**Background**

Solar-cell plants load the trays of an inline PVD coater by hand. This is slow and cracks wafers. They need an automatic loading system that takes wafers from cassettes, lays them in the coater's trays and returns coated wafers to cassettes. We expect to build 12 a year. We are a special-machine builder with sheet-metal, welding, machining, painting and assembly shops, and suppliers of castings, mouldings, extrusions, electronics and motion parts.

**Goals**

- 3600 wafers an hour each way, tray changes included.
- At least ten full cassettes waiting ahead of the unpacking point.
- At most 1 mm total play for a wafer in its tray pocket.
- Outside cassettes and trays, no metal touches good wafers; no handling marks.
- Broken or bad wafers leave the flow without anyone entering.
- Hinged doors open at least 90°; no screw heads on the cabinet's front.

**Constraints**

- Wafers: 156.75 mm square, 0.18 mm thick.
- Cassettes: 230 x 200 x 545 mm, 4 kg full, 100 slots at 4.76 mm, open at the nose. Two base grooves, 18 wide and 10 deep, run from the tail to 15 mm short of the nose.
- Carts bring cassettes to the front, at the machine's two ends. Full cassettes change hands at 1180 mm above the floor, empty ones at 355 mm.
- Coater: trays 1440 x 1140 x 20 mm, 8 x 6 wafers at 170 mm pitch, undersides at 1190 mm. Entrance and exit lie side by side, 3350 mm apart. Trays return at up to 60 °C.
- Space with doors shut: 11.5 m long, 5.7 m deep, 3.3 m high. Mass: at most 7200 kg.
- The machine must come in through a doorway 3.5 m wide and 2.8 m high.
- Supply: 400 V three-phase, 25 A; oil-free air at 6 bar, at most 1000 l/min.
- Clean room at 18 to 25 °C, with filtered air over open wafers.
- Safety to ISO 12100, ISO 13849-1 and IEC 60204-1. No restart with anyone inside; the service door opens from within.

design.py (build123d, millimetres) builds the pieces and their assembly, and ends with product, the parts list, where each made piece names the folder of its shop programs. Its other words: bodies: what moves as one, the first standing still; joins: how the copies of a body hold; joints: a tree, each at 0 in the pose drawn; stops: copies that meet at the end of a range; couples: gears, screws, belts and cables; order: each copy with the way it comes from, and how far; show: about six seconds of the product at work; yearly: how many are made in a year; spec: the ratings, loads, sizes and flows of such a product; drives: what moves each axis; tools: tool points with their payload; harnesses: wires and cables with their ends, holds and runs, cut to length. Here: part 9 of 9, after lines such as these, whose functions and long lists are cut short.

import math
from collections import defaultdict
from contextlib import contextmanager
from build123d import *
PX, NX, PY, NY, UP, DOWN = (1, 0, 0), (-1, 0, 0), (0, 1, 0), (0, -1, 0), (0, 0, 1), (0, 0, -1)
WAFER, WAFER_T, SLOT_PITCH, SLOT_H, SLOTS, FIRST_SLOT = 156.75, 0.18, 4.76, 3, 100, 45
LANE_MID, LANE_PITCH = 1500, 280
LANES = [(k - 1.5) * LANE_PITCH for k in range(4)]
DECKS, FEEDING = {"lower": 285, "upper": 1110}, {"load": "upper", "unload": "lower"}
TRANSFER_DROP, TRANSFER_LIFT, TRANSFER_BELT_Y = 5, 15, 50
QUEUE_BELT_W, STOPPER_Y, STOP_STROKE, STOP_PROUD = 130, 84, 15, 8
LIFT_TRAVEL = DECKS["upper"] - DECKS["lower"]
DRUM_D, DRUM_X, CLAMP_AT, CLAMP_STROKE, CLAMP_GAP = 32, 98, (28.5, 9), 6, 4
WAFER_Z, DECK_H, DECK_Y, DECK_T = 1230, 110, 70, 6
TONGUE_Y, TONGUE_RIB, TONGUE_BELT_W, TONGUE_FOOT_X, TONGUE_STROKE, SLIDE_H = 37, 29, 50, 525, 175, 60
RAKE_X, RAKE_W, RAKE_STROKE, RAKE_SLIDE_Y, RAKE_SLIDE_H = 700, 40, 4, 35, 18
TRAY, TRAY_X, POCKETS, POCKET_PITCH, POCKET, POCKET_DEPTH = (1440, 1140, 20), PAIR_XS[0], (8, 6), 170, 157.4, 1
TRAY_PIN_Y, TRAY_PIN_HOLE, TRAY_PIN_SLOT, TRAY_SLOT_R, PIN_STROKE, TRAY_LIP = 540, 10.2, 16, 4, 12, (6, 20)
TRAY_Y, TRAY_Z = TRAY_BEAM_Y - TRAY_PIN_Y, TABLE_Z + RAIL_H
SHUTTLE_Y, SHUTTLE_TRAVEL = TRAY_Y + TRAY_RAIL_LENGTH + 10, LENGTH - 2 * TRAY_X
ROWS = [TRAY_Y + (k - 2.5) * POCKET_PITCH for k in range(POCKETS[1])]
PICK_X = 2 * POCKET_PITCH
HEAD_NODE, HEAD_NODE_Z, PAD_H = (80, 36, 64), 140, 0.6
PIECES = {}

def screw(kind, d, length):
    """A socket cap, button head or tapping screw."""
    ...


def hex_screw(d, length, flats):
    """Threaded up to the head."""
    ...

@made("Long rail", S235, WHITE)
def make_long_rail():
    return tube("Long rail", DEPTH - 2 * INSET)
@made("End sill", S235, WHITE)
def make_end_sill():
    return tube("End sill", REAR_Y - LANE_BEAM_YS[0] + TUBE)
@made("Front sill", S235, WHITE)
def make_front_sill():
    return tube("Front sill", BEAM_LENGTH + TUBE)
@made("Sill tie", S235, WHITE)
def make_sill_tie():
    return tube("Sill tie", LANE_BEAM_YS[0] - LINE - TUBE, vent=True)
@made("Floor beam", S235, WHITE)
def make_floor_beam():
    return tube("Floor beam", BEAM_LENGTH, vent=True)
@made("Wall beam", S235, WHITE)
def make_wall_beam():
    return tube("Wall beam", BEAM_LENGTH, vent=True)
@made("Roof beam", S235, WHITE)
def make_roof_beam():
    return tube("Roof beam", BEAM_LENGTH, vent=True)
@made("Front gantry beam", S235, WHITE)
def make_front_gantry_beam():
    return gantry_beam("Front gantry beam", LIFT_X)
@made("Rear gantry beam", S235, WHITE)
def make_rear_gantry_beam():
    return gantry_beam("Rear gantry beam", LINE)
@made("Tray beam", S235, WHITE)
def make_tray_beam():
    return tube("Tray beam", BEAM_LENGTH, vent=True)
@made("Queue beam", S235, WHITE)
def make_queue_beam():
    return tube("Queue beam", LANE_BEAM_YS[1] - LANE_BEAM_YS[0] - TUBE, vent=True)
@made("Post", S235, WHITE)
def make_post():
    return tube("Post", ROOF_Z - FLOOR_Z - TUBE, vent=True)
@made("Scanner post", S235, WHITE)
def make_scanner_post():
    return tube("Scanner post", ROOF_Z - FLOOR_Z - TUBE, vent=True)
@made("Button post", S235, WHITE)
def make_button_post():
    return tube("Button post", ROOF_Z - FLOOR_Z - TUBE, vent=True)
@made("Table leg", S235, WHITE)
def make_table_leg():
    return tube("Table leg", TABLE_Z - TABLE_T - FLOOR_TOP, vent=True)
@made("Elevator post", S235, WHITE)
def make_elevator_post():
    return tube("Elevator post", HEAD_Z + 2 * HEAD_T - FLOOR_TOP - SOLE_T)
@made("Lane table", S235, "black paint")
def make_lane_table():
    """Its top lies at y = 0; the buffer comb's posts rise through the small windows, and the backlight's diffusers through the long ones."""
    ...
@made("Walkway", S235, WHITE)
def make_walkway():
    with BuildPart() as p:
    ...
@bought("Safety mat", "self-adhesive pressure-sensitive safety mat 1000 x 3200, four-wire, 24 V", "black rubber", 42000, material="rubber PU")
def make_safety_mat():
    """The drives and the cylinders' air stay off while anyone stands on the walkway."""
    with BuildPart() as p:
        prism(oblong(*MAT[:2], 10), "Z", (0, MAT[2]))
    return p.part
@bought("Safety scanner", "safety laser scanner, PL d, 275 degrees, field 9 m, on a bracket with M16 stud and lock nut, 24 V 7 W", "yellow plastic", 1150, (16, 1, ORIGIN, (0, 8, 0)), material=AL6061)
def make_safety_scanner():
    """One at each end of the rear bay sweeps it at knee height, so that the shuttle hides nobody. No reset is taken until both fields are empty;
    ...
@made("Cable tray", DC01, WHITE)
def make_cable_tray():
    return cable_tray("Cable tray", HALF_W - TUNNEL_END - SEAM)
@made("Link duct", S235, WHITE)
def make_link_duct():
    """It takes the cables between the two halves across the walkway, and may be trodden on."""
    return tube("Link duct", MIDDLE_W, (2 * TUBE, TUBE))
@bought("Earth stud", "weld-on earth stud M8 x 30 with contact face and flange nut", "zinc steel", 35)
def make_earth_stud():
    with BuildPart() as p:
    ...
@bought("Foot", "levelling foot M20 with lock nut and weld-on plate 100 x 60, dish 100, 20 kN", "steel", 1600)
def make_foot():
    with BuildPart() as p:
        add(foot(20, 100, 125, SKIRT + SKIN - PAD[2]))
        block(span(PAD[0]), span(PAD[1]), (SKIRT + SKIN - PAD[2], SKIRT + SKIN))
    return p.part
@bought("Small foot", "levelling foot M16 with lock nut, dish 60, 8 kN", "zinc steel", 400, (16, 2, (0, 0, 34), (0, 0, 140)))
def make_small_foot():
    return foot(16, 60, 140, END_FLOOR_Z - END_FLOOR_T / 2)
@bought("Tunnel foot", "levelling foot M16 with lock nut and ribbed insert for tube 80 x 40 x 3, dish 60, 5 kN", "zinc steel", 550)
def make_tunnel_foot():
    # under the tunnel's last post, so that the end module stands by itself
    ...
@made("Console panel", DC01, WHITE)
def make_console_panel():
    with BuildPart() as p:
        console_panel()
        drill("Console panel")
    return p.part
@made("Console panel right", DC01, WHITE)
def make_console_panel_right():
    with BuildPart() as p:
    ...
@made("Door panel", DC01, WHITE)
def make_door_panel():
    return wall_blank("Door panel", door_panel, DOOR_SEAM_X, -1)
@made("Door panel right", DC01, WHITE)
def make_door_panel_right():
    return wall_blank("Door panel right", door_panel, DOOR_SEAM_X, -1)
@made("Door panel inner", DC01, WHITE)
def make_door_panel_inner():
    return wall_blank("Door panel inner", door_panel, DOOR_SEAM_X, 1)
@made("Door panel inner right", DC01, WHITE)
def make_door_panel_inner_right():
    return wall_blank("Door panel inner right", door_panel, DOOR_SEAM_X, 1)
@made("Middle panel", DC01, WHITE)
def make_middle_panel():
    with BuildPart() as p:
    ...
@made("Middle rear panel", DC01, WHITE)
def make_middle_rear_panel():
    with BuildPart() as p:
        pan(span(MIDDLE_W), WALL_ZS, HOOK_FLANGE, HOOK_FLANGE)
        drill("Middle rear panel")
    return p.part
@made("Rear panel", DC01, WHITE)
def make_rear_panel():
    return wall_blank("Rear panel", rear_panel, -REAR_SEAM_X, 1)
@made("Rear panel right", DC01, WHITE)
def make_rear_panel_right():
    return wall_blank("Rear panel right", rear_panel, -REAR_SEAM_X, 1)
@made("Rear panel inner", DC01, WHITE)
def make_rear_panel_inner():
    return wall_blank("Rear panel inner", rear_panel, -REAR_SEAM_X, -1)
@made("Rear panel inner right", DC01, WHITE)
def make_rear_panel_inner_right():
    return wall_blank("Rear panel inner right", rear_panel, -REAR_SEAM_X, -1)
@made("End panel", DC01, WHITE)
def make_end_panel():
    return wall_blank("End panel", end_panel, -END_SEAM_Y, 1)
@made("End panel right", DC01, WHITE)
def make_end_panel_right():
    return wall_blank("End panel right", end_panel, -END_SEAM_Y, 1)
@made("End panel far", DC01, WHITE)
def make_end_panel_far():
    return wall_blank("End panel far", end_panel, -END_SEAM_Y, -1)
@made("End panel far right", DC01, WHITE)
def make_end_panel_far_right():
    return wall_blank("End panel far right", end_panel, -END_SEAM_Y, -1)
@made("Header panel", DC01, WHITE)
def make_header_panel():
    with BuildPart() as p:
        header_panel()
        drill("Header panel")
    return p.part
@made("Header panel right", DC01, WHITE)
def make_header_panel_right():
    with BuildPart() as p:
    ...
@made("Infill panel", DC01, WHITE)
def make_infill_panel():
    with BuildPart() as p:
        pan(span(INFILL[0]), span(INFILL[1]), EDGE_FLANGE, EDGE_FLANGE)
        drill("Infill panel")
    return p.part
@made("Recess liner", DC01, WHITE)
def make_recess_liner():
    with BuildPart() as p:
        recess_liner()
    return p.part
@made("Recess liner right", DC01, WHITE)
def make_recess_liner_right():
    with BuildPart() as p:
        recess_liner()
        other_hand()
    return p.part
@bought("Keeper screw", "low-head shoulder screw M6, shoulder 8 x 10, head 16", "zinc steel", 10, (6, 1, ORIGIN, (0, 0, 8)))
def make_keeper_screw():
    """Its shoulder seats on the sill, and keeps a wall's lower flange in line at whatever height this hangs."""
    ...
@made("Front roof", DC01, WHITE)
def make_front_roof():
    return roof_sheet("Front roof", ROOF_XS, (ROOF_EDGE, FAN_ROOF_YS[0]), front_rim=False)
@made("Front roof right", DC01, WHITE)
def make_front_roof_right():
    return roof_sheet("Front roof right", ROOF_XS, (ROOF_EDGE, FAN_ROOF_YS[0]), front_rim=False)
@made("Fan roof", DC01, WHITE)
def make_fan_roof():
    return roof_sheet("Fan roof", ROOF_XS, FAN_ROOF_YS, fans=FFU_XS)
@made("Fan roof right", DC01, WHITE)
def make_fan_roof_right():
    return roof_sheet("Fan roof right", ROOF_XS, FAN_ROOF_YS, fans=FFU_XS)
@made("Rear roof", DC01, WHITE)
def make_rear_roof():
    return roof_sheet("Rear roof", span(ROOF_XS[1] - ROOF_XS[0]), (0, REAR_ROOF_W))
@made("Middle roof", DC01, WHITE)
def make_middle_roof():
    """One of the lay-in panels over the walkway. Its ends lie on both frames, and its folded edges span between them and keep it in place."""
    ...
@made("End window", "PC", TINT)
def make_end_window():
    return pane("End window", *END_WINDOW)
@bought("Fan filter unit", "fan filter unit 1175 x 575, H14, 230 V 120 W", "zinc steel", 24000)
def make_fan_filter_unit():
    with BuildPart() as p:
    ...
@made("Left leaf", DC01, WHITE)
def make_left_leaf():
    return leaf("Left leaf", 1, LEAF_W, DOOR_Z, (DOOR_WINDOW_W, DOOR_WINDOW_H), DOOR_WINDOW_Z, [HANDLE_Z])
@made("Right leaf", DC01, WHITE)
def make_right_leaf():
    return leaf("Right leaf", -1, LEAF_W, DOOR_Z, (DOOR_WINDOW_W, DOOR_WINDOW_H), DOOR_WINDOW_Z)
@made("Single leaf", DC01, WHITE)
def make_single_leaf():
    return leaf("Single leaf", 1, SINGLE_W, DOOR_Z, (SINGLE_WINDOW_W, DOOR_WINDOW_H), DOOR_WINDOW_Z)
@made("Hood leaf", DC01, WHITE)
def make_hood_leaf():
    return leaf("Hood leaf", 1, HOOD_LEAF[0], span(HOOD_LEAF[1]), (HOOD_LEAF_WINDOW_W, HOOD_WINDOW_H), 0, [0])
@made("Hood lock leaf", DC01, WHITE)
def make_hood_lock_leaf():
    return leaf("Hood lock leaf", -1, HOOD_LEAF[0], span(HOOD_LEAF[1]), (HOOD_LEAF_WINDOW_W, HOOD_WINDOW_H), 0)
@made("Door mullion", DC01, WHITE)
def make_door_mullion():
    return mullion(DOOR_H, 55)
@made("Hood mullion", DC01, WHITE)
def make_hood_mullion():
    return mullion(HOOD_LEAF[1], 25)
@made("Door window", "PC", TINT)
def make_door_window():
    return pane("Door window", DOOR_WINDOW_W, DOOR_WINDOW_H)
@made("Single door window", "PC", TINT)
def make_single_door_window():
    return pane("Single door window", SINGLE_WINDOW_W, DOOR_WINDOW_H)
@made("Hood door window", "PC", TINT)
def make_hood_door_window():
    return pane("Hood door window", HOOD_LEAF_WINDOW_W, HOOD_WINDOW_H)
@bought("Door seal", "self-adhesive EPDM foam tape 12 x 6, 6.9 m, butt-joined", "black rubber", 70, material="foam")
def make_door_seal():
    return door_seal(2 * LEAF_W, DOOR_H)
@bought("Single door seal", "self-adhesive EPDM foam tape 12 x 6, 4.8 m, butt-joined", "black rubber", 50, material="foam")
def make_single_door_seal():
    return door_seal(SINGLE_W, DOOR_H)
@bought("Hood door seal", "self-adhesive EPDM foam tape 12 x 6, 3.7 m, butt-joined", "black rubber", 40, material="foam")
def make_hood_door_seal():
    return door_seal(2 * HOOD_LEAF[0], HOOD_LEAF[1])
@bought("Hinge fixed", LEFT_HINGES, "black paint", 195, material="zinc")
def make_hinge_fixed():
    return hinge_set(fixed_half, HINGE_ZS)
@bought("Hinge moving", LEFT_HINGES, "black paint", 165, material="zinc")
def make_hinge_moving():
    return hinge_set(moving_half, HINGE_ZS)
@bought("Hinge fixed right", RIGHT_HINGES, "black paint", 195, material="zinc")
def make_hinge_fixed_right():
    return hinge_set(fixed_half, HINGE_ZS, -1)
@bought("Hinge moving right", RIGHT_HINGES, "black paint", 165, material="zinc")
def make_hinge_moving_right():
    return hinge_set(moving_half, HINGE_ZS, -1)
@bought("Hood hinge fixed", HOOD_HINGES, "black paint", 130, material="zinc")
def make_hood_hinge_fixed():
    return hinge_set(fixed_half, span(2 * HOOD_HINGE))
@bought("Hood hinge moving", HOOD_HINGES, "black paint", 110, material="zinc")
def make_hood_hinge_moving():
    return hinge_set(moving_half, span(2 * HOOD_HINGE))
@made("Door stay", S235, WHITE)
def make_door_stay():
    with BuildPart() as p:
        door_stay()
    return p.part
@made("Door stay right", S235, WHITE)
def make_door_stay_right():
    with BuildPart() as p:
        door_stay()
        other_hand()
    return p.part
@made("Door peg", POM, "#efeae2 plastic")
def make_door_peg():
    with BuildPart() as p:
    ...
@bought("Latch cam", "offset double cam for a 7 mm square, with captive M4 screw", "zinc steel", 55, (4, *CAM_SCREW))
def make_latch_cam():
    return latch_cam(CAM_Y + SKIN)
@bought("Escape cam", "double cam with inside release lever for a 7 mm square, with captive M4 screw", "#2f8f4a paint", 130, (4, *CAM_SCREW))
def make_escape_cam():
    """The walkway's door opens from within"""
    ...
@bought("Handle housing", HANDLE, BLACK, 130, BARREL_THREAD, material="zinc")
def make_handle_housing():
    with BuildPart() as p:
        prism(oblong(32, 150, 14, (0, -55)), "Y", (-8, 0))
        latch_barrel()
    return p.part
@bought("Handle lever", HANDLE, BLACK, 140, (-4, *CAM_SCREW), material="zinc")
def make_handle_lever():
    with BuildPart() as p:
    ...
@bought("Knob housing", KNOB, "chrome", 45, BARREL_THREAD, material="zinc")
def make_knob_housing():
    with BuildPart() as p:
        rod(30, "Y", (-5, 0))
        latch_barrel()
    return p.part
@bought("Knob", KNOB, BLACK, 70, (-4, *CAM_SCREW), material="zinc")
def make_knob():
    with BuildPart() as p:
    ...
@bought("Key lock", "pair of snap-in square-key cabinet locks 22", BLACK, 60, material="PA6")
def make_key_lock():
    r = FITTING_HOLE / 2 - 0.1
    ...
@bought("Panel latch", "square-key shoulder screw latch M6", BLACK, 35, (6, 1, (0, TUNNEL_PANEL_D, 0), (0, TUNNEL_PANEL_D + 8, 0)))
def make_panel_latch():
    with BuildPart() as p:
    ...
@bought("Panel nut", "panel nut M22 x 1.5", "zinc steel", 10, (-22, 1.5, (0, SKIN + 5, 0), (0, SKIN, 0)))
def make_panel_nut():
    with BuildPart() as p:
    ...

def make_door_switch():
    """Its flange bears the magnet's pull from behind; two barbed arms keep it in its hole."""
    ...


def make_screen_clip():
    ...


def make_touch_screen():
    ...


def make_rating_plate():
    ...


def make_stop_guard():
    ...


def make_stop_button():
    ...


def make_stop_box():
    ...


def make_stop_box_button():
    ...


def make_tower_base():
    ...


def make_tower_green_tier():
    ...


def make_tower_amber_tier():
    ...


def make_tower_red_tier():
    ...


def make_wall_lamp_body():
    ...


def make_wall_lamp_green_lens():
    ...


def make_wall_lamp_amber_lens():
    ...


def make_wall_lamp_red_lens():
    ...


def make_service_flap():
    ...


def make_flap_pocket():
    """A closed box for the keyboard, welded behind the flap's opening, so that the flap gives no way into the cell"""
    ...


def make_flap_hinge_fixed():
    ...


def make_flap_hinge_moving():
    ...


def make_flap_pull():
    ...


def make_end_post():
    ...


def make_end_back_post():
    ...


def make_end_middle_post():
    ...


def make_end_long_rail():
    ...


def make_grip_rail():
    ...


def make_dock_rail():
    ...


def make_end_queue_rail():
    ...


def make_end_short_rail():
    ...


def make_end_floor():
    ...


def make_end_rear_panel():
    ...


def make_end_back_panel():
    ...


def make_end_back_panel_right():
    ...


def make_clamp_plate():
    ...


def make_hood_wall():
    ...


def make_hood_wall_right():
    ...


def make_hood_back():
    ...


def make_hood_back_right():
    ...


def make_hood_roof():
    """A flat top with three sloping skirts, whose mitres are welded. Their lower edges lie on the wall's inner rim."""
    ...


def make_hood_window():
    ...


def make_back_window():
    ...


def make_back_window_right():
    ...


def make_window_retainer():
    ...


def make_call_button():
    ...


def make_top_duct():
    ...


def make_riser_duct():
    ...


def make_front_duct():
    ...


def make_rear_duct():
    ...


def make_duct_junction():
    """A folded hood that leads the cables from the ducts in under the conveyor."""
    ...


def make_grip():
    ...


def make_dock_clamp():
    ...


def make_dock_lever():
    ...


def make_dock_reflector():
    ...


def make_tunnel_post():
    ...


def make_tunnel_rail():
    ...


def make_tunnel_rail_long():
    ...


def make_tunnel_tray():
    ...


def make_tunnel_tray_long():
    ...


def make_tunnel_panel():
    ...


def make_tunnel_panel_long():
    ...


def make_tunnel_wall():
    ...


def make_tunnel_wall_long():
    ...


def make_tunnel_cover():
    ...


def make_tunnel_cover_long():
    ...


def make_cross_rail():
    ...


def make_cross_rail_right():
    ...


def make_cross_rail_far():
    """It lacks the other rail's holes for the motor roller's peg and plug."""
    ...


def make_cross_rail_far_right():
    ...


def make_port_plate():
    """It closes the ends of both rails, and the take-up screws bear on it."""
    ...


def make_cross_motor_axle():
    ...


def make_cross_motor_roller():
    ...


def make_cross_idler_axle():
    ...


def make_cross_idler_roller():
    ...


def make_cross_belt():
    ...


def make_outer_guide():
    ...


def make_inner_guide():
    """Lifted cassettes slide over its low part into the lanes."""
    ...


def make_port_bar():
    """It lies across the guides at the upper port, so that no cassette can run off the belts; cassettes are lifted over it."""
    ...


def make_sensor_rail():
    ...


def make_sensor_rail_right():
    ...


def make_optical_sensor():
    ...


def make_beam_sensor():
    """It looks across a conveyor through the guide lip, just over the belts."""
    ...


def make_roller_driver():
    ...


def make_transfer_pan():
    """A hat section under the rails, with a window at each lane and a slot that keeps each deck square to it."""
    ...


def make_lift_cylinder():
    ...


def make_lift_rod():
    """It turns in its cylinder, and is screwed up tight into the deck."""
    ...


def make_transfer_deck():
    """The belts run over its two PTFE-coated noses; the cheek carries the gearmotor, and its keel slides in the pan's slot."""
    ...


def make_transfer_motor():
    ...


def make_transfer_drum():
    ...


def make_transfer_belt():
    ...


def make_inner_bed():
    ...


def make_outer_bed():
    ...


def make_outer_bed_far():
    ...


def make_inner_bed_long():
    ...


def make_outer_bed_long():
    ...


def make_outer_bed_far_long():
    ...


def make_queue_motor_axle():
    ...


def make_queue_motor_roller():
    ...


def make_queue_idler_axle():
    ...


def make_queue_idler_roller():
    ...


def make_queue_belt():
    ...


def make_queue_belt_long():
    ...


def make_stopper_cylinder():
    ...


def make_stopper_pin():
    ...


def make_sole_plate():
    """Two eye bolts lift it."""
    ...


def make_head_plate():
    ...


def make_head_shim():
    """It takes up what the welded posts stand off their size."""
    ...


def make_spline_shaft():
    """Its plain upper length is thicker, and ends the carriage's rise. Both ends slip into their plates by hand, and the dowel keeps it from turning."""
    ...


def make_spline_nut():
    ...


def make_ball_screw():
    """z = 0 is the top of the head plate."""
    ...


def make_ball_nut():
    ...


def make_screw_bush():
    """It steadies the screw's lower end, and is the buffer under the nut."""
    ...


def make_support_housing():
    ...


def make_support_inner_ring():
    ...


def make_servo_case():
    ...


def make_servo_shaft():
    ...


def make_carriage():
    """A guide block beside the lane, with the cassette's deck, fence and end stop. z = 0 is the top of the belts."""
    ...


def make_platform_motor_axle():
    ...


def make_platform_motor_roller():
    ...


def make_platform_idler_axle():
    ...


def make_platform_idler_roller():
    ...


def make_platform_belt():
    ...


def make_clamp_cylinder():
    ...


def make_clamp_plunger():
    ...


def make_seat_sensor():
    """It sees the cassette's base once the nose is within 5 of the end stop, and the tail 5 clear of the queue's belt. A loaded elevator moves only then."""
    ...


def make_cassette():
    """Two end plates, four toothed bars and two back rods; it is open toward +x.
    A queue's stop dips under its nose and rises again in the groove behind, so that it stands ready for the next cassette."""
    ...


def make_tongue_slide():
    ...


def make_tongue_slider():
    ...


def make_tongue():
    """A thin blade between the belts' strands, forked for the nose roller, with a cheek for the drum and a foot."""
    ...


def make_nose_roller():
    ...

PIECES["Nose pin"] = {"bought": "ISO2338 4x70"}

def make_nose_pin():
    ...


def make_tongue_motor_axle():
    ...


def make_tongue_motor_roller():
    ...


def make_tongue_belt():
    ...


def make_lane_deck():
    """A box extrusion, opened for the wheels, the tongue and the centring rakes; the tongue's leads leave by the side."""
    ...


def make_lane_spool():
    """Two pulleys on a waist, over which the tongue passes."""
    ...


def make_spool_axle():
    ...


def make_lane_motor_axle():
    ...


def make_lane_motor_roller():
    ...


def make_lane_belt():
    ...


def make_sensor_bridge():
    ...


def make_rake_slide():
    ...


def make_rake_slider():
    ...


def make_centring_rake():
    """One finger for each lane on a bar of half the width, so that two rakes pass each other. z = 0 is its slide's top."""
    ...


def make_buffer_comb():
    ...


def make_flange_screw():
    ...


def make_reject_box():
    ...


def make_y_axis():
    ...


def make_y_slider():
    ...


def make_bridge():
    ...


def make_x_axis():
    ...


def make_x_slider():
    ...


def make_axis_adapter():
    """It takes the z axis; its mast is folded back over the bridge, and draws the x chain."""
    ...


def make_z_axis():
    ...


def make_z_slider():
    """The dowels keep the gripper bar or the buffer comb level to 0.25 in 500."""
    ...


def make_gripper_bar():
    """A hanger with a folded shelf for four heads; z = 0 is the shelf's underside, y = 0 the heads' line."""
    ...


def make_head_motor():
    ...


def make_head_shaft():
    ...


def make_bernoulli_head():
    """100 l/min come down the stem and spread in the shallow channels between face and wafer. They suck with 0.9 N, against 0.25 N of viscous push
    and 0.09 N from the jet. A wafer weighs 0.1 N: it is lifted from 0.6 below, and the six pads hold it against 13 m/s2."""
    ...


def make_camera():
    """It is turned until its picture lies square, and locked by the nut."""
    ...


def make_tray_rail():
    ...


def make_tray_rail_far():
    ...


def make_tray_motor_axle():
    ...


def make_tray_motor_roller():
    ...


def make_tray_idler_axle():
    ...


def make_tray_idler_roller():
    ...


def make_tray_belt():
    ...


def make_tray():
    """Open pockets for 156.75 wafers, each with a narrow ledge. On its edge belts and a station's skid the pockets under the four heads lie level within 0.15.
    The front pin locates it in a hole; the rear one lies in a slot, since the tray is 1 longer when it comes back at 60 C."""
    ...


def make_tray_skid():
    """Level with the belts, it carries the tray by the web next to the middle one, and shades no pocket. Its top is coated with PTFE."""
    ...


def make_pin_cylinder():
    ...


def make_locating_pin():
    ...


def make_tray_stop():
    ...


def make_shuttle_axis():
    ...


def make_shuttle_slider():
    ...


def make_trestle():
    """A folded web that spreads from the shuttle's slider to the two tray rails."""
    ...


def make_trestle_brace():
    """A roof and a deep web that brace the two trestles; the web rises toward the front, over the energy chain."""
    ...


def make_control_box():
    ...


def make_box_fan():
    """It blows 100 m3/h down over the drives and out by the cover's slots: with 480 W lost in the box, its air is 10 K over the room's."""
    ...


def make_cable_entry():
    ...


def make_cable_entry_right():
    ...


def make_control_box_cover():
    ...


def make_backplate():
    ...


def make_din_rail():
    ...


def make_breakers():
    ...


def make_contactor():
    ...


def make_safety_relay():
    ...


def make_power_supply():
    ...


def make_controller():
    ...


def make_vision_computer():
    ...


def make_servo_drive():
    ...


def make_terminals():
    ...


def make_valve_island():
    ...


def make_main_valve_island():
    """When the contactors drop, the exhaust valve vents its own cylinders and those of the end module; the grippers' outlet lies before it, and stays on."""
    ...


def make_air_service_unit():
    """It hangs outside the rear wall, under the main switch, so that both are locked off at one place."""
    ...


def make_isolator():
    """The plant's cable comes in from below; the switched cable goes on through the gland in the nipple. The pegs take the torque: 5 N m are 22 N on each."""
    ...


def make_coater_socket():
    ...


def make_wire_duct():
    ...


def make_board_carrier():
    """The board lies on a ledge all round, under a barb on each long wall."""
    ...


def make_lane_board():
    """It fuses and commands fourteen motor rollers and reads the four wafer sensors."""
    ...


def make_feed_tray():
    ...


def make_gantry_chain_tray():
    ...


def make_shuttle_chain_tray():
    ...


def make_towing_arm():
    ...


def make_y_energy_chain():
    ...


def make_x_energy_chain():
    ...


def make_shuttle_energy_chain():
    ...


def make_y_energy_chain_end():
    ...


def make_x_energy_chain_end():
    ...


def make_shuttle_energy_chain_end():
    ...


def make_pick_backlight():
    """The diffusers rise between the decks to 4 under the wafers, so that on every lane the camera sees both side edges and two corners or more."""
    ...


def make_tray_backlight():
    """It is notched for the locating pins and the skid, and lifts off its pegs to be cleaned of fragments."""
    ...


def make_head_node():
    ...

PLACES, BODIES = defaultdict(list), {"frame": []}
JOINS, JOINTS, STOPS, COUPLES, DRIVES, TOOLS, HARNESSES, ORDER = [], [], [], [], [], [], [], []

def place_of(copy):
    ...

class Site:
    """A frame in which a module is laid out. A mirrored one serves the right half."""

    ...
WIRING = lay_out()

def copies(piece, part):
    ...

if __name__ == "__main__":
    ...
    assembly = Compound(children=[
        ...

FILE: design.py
        *copies("Door switch", make_door_switch()),  # Door switch
        *copies("Screen clip", make_screen_clip()),  # Screen clip
        *copies("Touch screen", make_touch_screen()),  # Touch screen
        *copies("Rating plate", make_rating_plate()),  # Rating plate
        *copies("Stop guard", make_stop_guard()),  # Stop guard
        *copies("Stop button", make_stop_button()),  # Stop button
        *copies("Stop box", make_stop_box()),  # Stop box
        *copies("Stop box button", make_stop_box_button()),  # Stop box button
        *copies("Tower base", make_tower_base()),  # Tower base
        *copies("Tower green tier", make_tower_green_tier()),  # Tower green tier
        *copies("Tower amber tier", make_tower_amber_tier()),  # Tower amber tier
        *copies("Tower red tier", make_tower_red_tier()),  # Tower red tier
        *copies("Wall lamp body", make_wall_lamp_body()),  # Wall lamp body
        *copies("Wall lamp green lens", make_wall_lamp_green_lens()),  # Wall lamp green lens
        *copies("Wall lamp amber lens", make_wall_lamp_amber_lens()),  # Wall lamp amber lens
        *copies("Wall lamp red lens", make_wall_lamp_red_lens()),  # Wall lamp red lens
        *copies("Service flap", make_service_flap()),  # Service flap
        *copies("Flap pocket", make_flap_pocket()),  # Flap pocket
        *copies("Flap hinge fixed", make_flap_hinge_fixed()),  # Flap hinge fixed
        *copies("Flap hinge moving", make_flap_hinge_moving()),  # Flap hinge moving
        *copies("Flap pull", make_flap_pull()),  # Flap pull
        *copies("End post", make_end_post()),  # End post
        *copies("End back post", make_end_back_post()),  # End back post
        *copies("End middle post", make_end_middle_post()),  # End middle post
        *copies("End long rail", make_end_long_rail()),  # End long rail
        *copies("Grip rail", make_grip_rail()),  # Grip rail
        *copies("Dock rail", make_dock_rail()),  # Dock rail
        *copies("End queue rail", make_end_queue_rail()),  # End queue rail
        *copies("End short rail", make_end_short_rail()),  # End short rail
        *copies("End floor", make_end_floor()),  # End floor
        *copies("End rear panel", make_end_rear_panel()),  # End rear panel
        *copies("End back panel", make_end_back_panel()),  # End back panel
        *copies("End back panel right", make_end_back_panel_right()),  # End back panel right
        *copies("Clamp plate", make_clamp_plate()),  # Clamp plate
        *copies("Hood wall", make_hood_wall()),  # Hood wall
        *copies("Hood wall right", make_hood_wall_right()),  # Hood wall right
        *copies("Hood back", make_hood_back()),  # Hood back
        *copies("Hood back right", make_hood_back_right()),  # Hood back right
        *copies("Hood roof", make_hood_roof()),  # Hood roof
        *copies("Hood window", make_hood_window()),  # Hood window
        *copies("Back window", make_back_window()),  # Back window
        *copies("Back window right", make_back_window_right()),  # Back window right
        *copies("Window retainer", make_window_retainer()),  # Window retainer
        *copies("Call button", make_call_button()),  # Call button
        *copies("Top duct", make_top_duct()),  # Top duct
        *copies("Riser duct", make_riser_duct()),  # Riser duct
        *copies("Front duct", make_front_duct()),  # Front duct
        *copies("Rear duct", make_rear_duct()),  # Rear duct
        *copies("Duct junction", make_duct_junction()),  # Duct junction
        *copies("Grip", make_grip()),  # Grip
        *copies("Dock clamp", make_dock_clamp()),  # Dock clamp
        *copies("Dock lever", make_dock_lever()),  # Dock lever
        *copies("Dock reflector", make_dock_reflector()),  # Dock reflector
        *copies("Tunnel post", make_tunnel_post()),  # Tunnel post
        *copies("Tunnel rail", make_tunnel_rail()),  # Tunnel rail
        *copies("Tunnel rail long", make_tunnel_rail_long()),  # Tunnel rail long
        *copies("Tunnel tray", make_tunnel_tray()),  # Tunnel tray
        *copies("Tunnel tray long", make_tunnel_tray_long()),  # Tunnel tray long
        *copies("Tunnel panel", make_tunnel_panel()),  # Tunnel panel
        *copies("Tunnel panel long", make_tunnel_panel_long()),  # Tunnel panel long
        *copies("Tunnel wall", make_tunnel_wall()),  # Tunnel wall
        *copies("Tunnel wall long", make_tunnel_wall_long()),  # Tunnel wall long
        *copies("Tunnel cover", make_tunnel_cover()),  # Tunnel cover
        *copies("Tunnel cover long", make_tunnel_cover_long()),  # Tunnel cover long
        *copies("Cross rail", make_cross_rail()),  # Cross rail
        *copies("Cross rail right", make_cross_rail_right()),  # Cross rail right
        *copies("Cross rail far", make_cross_rail_far()),  # Cross rail far
        *copies("Cross rail far right", make_cross_rail_far_right()),  # Cross rail far right
        *copies("Port plate", make_port_plate()),  # Port plate
        *copies("Cross motor axle", make_cross_motor_axle()),  # Cross motor axle
        *copies("Cross motor roller", make_cross_motor_roller()),  # Cross motor roller
        *copies("Cross idler axle", make_cross_idler_axle()),  # Cross idler axle
        *copies("Cross idler roller", make_cross_idler_roller()),  # Cross idler roller
        *copies("Cross belt", make_cross_belt()),  # Cross belt
        *copies("Outer guide", make_outer_guide()),  # Outer guide
        *copies("Inner guide", make_inner_guide()),  # Inner guide
        *copies("Port bar", make_port_bar()),  # Port bar
        *copies("Sensor rail", make_sensor_rail()),  # Sensor rail
        *copies("Sensor rail right", make_sensor_rail_right()),  # Sensor rail right
        *copies("Optical sensor", make_optical_sensor()),  # Optical sensor
        *copies("Beam sensor", make_beam_sensor()),  # Beam sensor
        *copies("Roller driver", make_roller_driver()),  # Roller driver
        *copies("Transfer pan", make_transfer_pan()),  # Transfer pan
        *copies("Lift cylinder", make_lift_cylinder()),  # Lift cylinder
        *copies("Lift rod", make_lift_rod()),  # Lift rod
        *copies("Transfer deck", make_transfer_deck()),  # Transfer deck
        *copies("Transfer motor", make_transfer_motor()),  # Transfer motor
        *copies("Transfer drum", make_transfer_drum()),  # Transfer drum
        *copies("Transfer belt", make_transfer_belt()),  # Transfer belt
        *copies("Inner bed", make_inner_bed()),  # Inner bed
        *copies("Outer bed", make_outer_bed()),  # Outer bed
        *copies("Outer bed far", make_outer_bed_far()),  # Outer bed far
        *copies("Inner bed long", make_inner_bed_long()),  # Inner bed long
        *copies("Outer bed long", make_outer_bed_long()),  # Outer bed long
        *copies("Outer bed far long", make_outer_bed_far_long()),  # Outer bed far long
        *copies("Queue motor axle", make_queue_motor_axle()),  # Queue motor axle
        *copies("Queue motor roller", make_queue_motor_roller()),  # Queue motor roller
        *copies("Queue idler axle", make_queue_idler_axle()),  # Queue idler axle
        *copies("Queue idler roller", make_queue_idler_roller()),  # Queue idler roller
        *copies("Queue belt", make_queue_belt()),  # Queue belt
        *copies("Queue belt long", make_queue_belt_long()),  # Queue belt long
        *copies("Stopper cylinder", make_stopper_cylinder()),  # Stopper cylinder
        *copies("Stopper pin", make_stopper_pin()),  # Stopper pin
        *copies("Sole plate", make_sole_plate()),  # Sole plate
        *copies("Head plate", make_head_plate()),  # Head plate
        *copies("Head shim", make_head_shim()),  # Head shim
        *copies("Spline shaft", make_spline_shaft()),  # Spline shaft
        *copies("Spline nut", make_spline_nut()),  # Spline nut
        *copies("Ball screw", make_ball_screw()),  # Ball screw
        *copies("Ball nut", make_ball_nut()),  # Ball nut
        *copies("Screw bush", make_screw_bush()),  # Screw bush
        *copies("Support housing", make_support_housing()),  # Support housing
        *copies("Support inner ring", make_support_inner_ring()),  # Support inner ring
        *copies("Servo case", make_servo_case()),  # Servo case
        *copies("Servo shaft", make_servo_shaft()),  # Servo shaft
        *copies("Carriage", make_carriage()),  # Carriage
        *copies("Platform motor axle", make_platform_motor_axle()),  # Platform motor axle
        *copies("Platform motor roller", make_platform_motor_roller()),  # Platform motor roller
        *copies("Platform idler axle", make_platform_idler_axle()),  # Platform idler axle
        *copies("Platform idler roller", make_platform_idler_roller()),  # Platform idler roller
        *copies("Platform belt", make_platform_belt()),  # Platform belt
        *copies("Clamp cylinder", make_clamp_cylinder()),  # Clamp cylinder
        *copies("Clamp plunger", make_clamp_plunger()),  # Clamp plunger
        *copies("Seat sensor", make_seat_sensor()),  # Seat sensor
        *copies("Cassette", make_cassette()),  # Cassette
        *copies("Tongue slide", make_tongue_slide()),  # Tongue slide
        *copies("Tongue slider", make_tongue_slider()),  # Tongue slider
        *copies("Tongue", make_tongue()),  # Tongue
        *copies("Nose roller", make_nose_roller()),  # Nose roller
        *copies("Nose pin", make_nose_pin()),  # Nose pin
        *copies("Tongue motor axle", make_tongue_motor_axle()),  # Tongue motor axle
        *copies("Tongue motor roller", make_tongue_motor_roller()),  # Tongue motor roller
        *copies("Tongue belt", make_tongue_belt()),  # Tongue belt
        *copies("Lane deck", make_lane_deck()),  # Lane deck
        *copies("Lane spool", make_lane_spool()),  # Lane spool
        *copies("Spool axle", make_spool_axle()),  # Spool axle
        *copies("Lane motor axle", make_lane_motor_axle()),  # Lane motor axle
        *copies("Lane motor roller", make_lane_motor_roller()),  # Lane motor roller
        *copies("Lane belt", make_lane_belt()),  # Lane belt
        *copies("Sensor bridge", make_sensor_bridge()),  # Sensor bridge
        *copies("Rake slide", make_rake_slide()),  # Rake slide
        *copies("Rake slider", make_rake_slider()),  # Rake slider
        *copies("Centring rake", make_centring_rake()),  # Centring rake
        *copies("Buffer comb", make_buffer_comb()),  # Buffer comb
        *copies("Reject box", make_reject_box()),  # Reject box
        *copies("Y axis", make_y_axis()),  # Y axis
        *copies("Y slider", make_y_slider()),  # Y slider
        *copies("Bridge", make_bridge()),  # Bridge
        *copies("X axis", make_x_axis()),  # X axis
        *copies("X slider", make_x_slider()),  # X slider
        *copies("Axis adapter", make_axis_adapter()),  # Axis adapter
        *copies("Z axis", make_z_axis()),  # Z axis
        *copies("Z slider", make_z_slider()),  # Z slider
        *copies("Gripper bar", make_gripper_bar()),  # Gripper bar
        *copies("Head motor", make_head_motor()),  # Head motor
        *copies("Head shaft", make_head_shaft()),  # Head shaft
        *copies("Bernoulli head", make_bernoulli_head()),  # Bernoulli head
        *copies("Camera", make_camera()),  # Camera

        *copies("Tray rail", make_tray_rail()),  # Tray rail
        *copies("Tray rail far", make_tray_rail_far()),  # Tray rail far
        *copies("Tray motor axle", make_tray_motor_axle()),  # Tray motor axle
        *copies("Tray motor roller", make_tray_motor_roller()),  # Tray motor roller
        *copies("Tray idler axle", make_tray_idler_axle()),  # Tray idler axle
        *copies("Tray idler roller", make_tray_idler_roller()),  # Tray idler roller
        *copies("Tray belt", make_tray_belt()),  # Tray belt
        *copies("Tray", make_tray()),  # Tray
        *copies("Tray skid", make_tray_skid()),  # Tray skid
        *copies("Pin cylinder", make_pin_cylinder()),  # Pin cylinder
        *copies("Locating pin", make_locating_pin()),  # Locating pin
        *copies("Tray stop", make_tray_stop()),  # Tray stop
        *copies("Shuttle axis", make_shuttle_axis()),  # Shuttle axis
        *copies("Shuttle slider", make_shuttle_slider()),  # Shuttle slider
        *copies("Trestle", make_trestle()),  # Trestle
        *copies("Trestle brace", make_trestle_brace()),  # Trestle brace
        *copies("Control box", make_control_box()),  # Control box
        *copies("Box fan", make_box_fan()),  # Box fan
        *copies("Cable entry", make_cable_entry()),  # Cable entry
        *copies("Cable entry right", make_cable_entry_right()),  # Cable entry right
        *copies("Control box cover", make_control_box_cover()),  # Control box cover
        *copies("Backplate", make_backplate()),  # Backplate
        *copies("DIN rail", make_din_rail()),  # DIN rail
        *copies("Breakers", make_breakers()),  # Breakers
        *copies("Contactor", make_contactor()),  # Contactor
        *copies("Safety relay", make_safety_relay()),  # Safety relay
        *copies("Power supply", make_power_supply()),  # Power supply
        *copies("Controller", make_controller()),  # Controller
        *copies("Vision computer", make_vision_computer()),  # Vision computer
        *copies("Servo drive", make_servo_drive()),  # Servo drive
        *copies("Terminals", make_terminals()),  # Terminals
        *copies("Valve island", make_valve_island()),  # Valve island
        *copies("Main valve island", make_main_valve_island()),  # Main valve island
        *copies("Air service unit", make_air_service_unit()),  # Air service unit
        *copies("Isolator", make_isolator()),  # Isolator
        *copies("Coater socket", make_coater_socket()),  # Coater socket
        *copies("Wire duct", make_wire_duct()),  # Wire duct
        *copies("Board carrier", make_board_carrier()),  # Board carrier
        *copies("Lane board", make_lane_board()),  # Lane board
        *copies("Feed tray", make_feed_tray()),  # Feed tray
        *copies("Gantry chain tray", make_gantry_chain_tray()),  # Gantry chain tray
        *copies("Shuttle chain tray", make_shuttle_chain_tray()),  # Shuttle chain tray
        *copies("Towing arm", make_towing_arm()),  # Towing arm
        *copies("Y energy chain", make_y_energy_chain()),  # Y energy chain
        *copies("X energy chain", make_x_energy_chain()),  # X energy chain
        *copies("Shuttle energy chain", make_shuttle_energy_chain()),  # Shuttle energy chain
        *copies("Y energy chain end", make_y_energy_chain_end()),  # Y energy chain end
        *copies("X energy chain end", make_x_energy_chain_end()),  # X energy chain end
        *copies("Shuttle energy chain end", make_shuttle_energy_chain_end()),  # Shuttle energy chain end
        *copies("Pick backlight", make_pick_backlight()),  # Pick backlight
        *copies("Tray backlight", make_tray_backlight()),  # Tray backlight
        *copies("Head node", make_head_node()),  # Head node
        *copies("Cap screw M8x16", screw("Cap", 8, 16)),  # Cap screw M8x16
        *copies("Cap screw M8x20", screw("Cap", 8, 20)),  # Cap screw M8x20
        *copies("Cap screw M8x25", screw("Cap", 8, 25)),  # Cap screw M8x25
        *copies("Cap screw M5x120", screw("Cap", 5, 120)),  # Cap screw M5x120
        *copies("Cap screw M6x16", screw("Cap", 6, 16)),  # Cap screw M6x16
        *copies("Flange screw M6x70", make_flange_screw()),  # Flange screw M6x70
        *copies("Cap screw M3x12", screw("Cap", 3, 12)),  # Cap screw M3x12
        *copies("Cap screw M4x30", screw("Cap", 4, 30)),  # Cap screw M4x30
        *copies("Cap screw M5x14", screw("Cap", 5, 14)),  # Cap screw M5x14
        *copies("Cap screw M5x35", screw("Cap", 5, 35)),  # Cap screw M5x35
        *copies("Cap screw M6x80", screw("Cap", 6, 80)),  # Cap screw M6x80
        *copies("Cap screw M6x20", screw("Cap", 6, 20)),  # Cap screw M6x20
        *copies("Button screw M6x16", screw("Button", 6, 16)),  # Button screw M6x16
        *copies("Tapping screw 4.8x13", screw("Tapping", 4.8, 13)),  # Tapping screw 4.8x13
        *copies("Tapping screw 4.8x32", screw("Tapping", 4.8, 32)),  # Tapping screw 4.8x32
        *copies("Cap screw M6x90", screw("Cap", 6, 90)),  # Cap screw M6x90
        *copies("Button screw M6x10", screw("Button", 6, 10)),  # Button screw M6x10
        *copies("Cap screw M6x100", screw("Cap", 6, 100)),  # Cap screw M6x100
        *copies("Button screw M4x10", screw("Button", 4, 10)),  # Button screw M4x10
        *copies("Hex screw M5x50", hex_screw(5, 50, 8)),  # Hex screw M5x50
        *copies("Cap screw M5x25", screw("Cap", 5, 25)),  # Cap screw M5x25
    ])

# ---------------------------------------------------------------- product


def both(moves):
    """The same moves in both halves; a name with {} stands for all four lanes."""
    return {f"{tag} {name.format(k)}": value for tag in ("load", "unload") for name, value in moves.items() for k in range(1, 5)}


def doors(angle, *names):
    return both({name + " door": angle for name in names})


def queue_stops(height):
    return both({level + " queue stop {}": height for level in DECKS})


HELD_Z = place_of("Bernoulli head-1").position.Z - PAD_H - WAFER_T  # the underside of a wafer on a raised head
PICK_Y, PICK_Z, PLACE_Z = LANE_MID + LANES[0] - ROWS[0], round(WAFER_Z - HELD_Z, 1), round(TRAY_Z + TRAY[2] - POCKET_DEPTH - HELD_Z, 1)

product = {
    "name": "Vision-guided wafer loader and unloader for a PVD coater",
    "yearly": 12,

    "pieces": PIECES,
    "bodies": BODIES,
    "joins": JOINS,
    "joints": JOINTS,
    "stops": STOPS,
    "couples": COUPLES,
    "drives": DRIVES,
    "tools": TOOLS,
    # 400 V 3-phase 25 A comes through the isolator to both control boxes. Each has its breakers, a 24 V supply (controls 23 of 25 A, motors and
    # valves 34 of 40 A), and two contactors in series that its safety relay drops when a stop button is hit, a door opens or the mat is trodden on;
    # they close again only after a reset by hand, with both scanners' fields empty. Frames, boxes and the wall with the isolator have earth wires;
    # the other panels and the covers are bonded by their screws, on seats that are kept free of paint.
    # Oil-free air at 6 bar, 900 l/min at most, comes through the air service unit.
    #   load                                               fed from                                      cable, in harness
    #   8 elevator, 8 gantry, 2 buffer, 2 shuttle servos   servo drives, behind both contactors          servo (with brake cores), in power
    #   8 platform, 8 tongue, 8 lane, 3 tray rollers       lane boards, 24 V behind both contactors      platform, tongue and roller, in controls
    #   8 cassette rollers, 16 transfer motors             roller drivers, 24 V behind both contactors   roller, in queue rollers and end module
    #   8 head steppers, 8 Bernoulli heads                 head nodes, 24 V behind both contactors; air  stepper and hose 6, one each
    #   56 cylinders                                       valve islands, vented when contactors drop    hose 4 and hose 6, in controls and end module
    #   12 end switches, 8 seat sensors, 6 beam sensors    main valve islands                            sensor, in controls
    #   8 wafer sensors, 16 cassette sensors               lane boards, roller drivers                   sensor, in controls and end module
    #   2 port beams, 2 beams at the queues' heads         roller drivers                                sensor, in port beam and end module
    #   2 box fans                                         24 V supplies, fused taps                     two wires, in a box link
    #   5 stop buttons, mat, 2 scanners, 5 door switches   safety relays, two channels                   stop and door, in controls
    #   4 hood door switches                               safety relays, by way of the roller drivers   door, in end module; safety, in controls
    #   2 call buttons                                     roller drivers                                call, one each
    #   6 cameras, 4 backlights                            vision computers                              network and light, in controls
    #   2 screens, 2 tower lamps, 2 wall lamps             controllers                                   network and lamp, in controls
    #   4 fan filter units                                 breakers, 230 V                               fan, in power
    "harnesses": WIRING,
    "order": ORDER,
    "show": [
        {"move": {**both({"right door latch": 90, "hood front door latch": 90, "upper cross belts": 360, "lower cross belts": -360}), "middle door latch": 90,
                  **queue_stops(-STOP_STROKE), **both({"elevator {} belts": 280})}, "seconds": 0.7},
        {"move": {**doors(100, "right", "hood front"), "middle door": 100, **queue_stops(0),
                  **both({"upper transfer {} lift": TRANSFER_LIFT, "lower transfer {} lift": TRANSFER_LIFT, "elevator {} clamp": CLAMP_GAP,
                          "tongue {}": TONGUE_STROKE, "front tray pin": PIN_STROKE, "rear tray pin": PIN_STROKE})}, "seconds": 1},
        {"move": {**doors(100, "left", "hood rear"),
                  **both({"upper transfer {} belts": 720, "lower transfer {} belts": -720, "upper queue": 150, "lower queue": -150, "elevator {}": -2 * SLOT_PITCH,
                          "tongue {} belts": 1600, "lane {}": 650, "gantry y": PICK_Y})}, "seconds": 1},
        {"move": both({"gantry z": PICK_Z, "rake 1": RAKE_STROKE, "rake 2": RAKE_STROKE}), "seconds": 0.3},
        {"move": both({"gantry z": 0, "rake 1": 0, "rake 2": 0, "buffer": 10 * SLOT_PITCH}), "seconds": 0.3},
        {"move": both({"gantry y": 2 * POCKET_PITCH, "gantry x": -2 * PICK_X, "head {}": 3, "tongue {}": 0}), "seconds": 1},
        {"move": both({"gantry z": PLACE_Z}), "seconds": 0.3},
        {"move": both({"gantry z": 0, "head {}": 0, "buffer": 0, "front tray pin": 0, "rear tray pin": 0}), "seconds": 0.3},
        {"move": {**both({"elevator {}": -LIFT_TRAVEL, "gantry x": 0, "gantry y": PICK_Y}), "shuttle": -SHUTTLE_TRAVEL}, "seconds": 3.4},
        {"move": {"load tray belts": 270, "shuttle belts": 270}, "seconds": 0.3},
    ],
    "spec": {
        "size": [10150, 5110, 2970],
        "grams": 6000000,
        "volts": 400, "watts": 12000, "bar": 6, "wafer": WAFER, "range_c": [18, 60],
        "flows": [{"of": "air", "bar": 1.5, "in": Site(place_of("Head shaft-1")).point((0, 0, 66)),
                   "out": Site(place_of("Bernoulli head-1")).point((0, 0, 1)), "bore": 3.5}],
        "mates": [
            ["Tray-1", "wafer pocket 156.75", [TRAY_X + POCKET_PITCH / 2, ROWS[0], TRAY_Z + TRAY[2]], UP],
            ["Cassette-1", "wafer slots 156.75"],
            ["Fan filter unit-1", "FFU"],
            ["Air service unit-1", "G1/2"],
        ],
    },
}
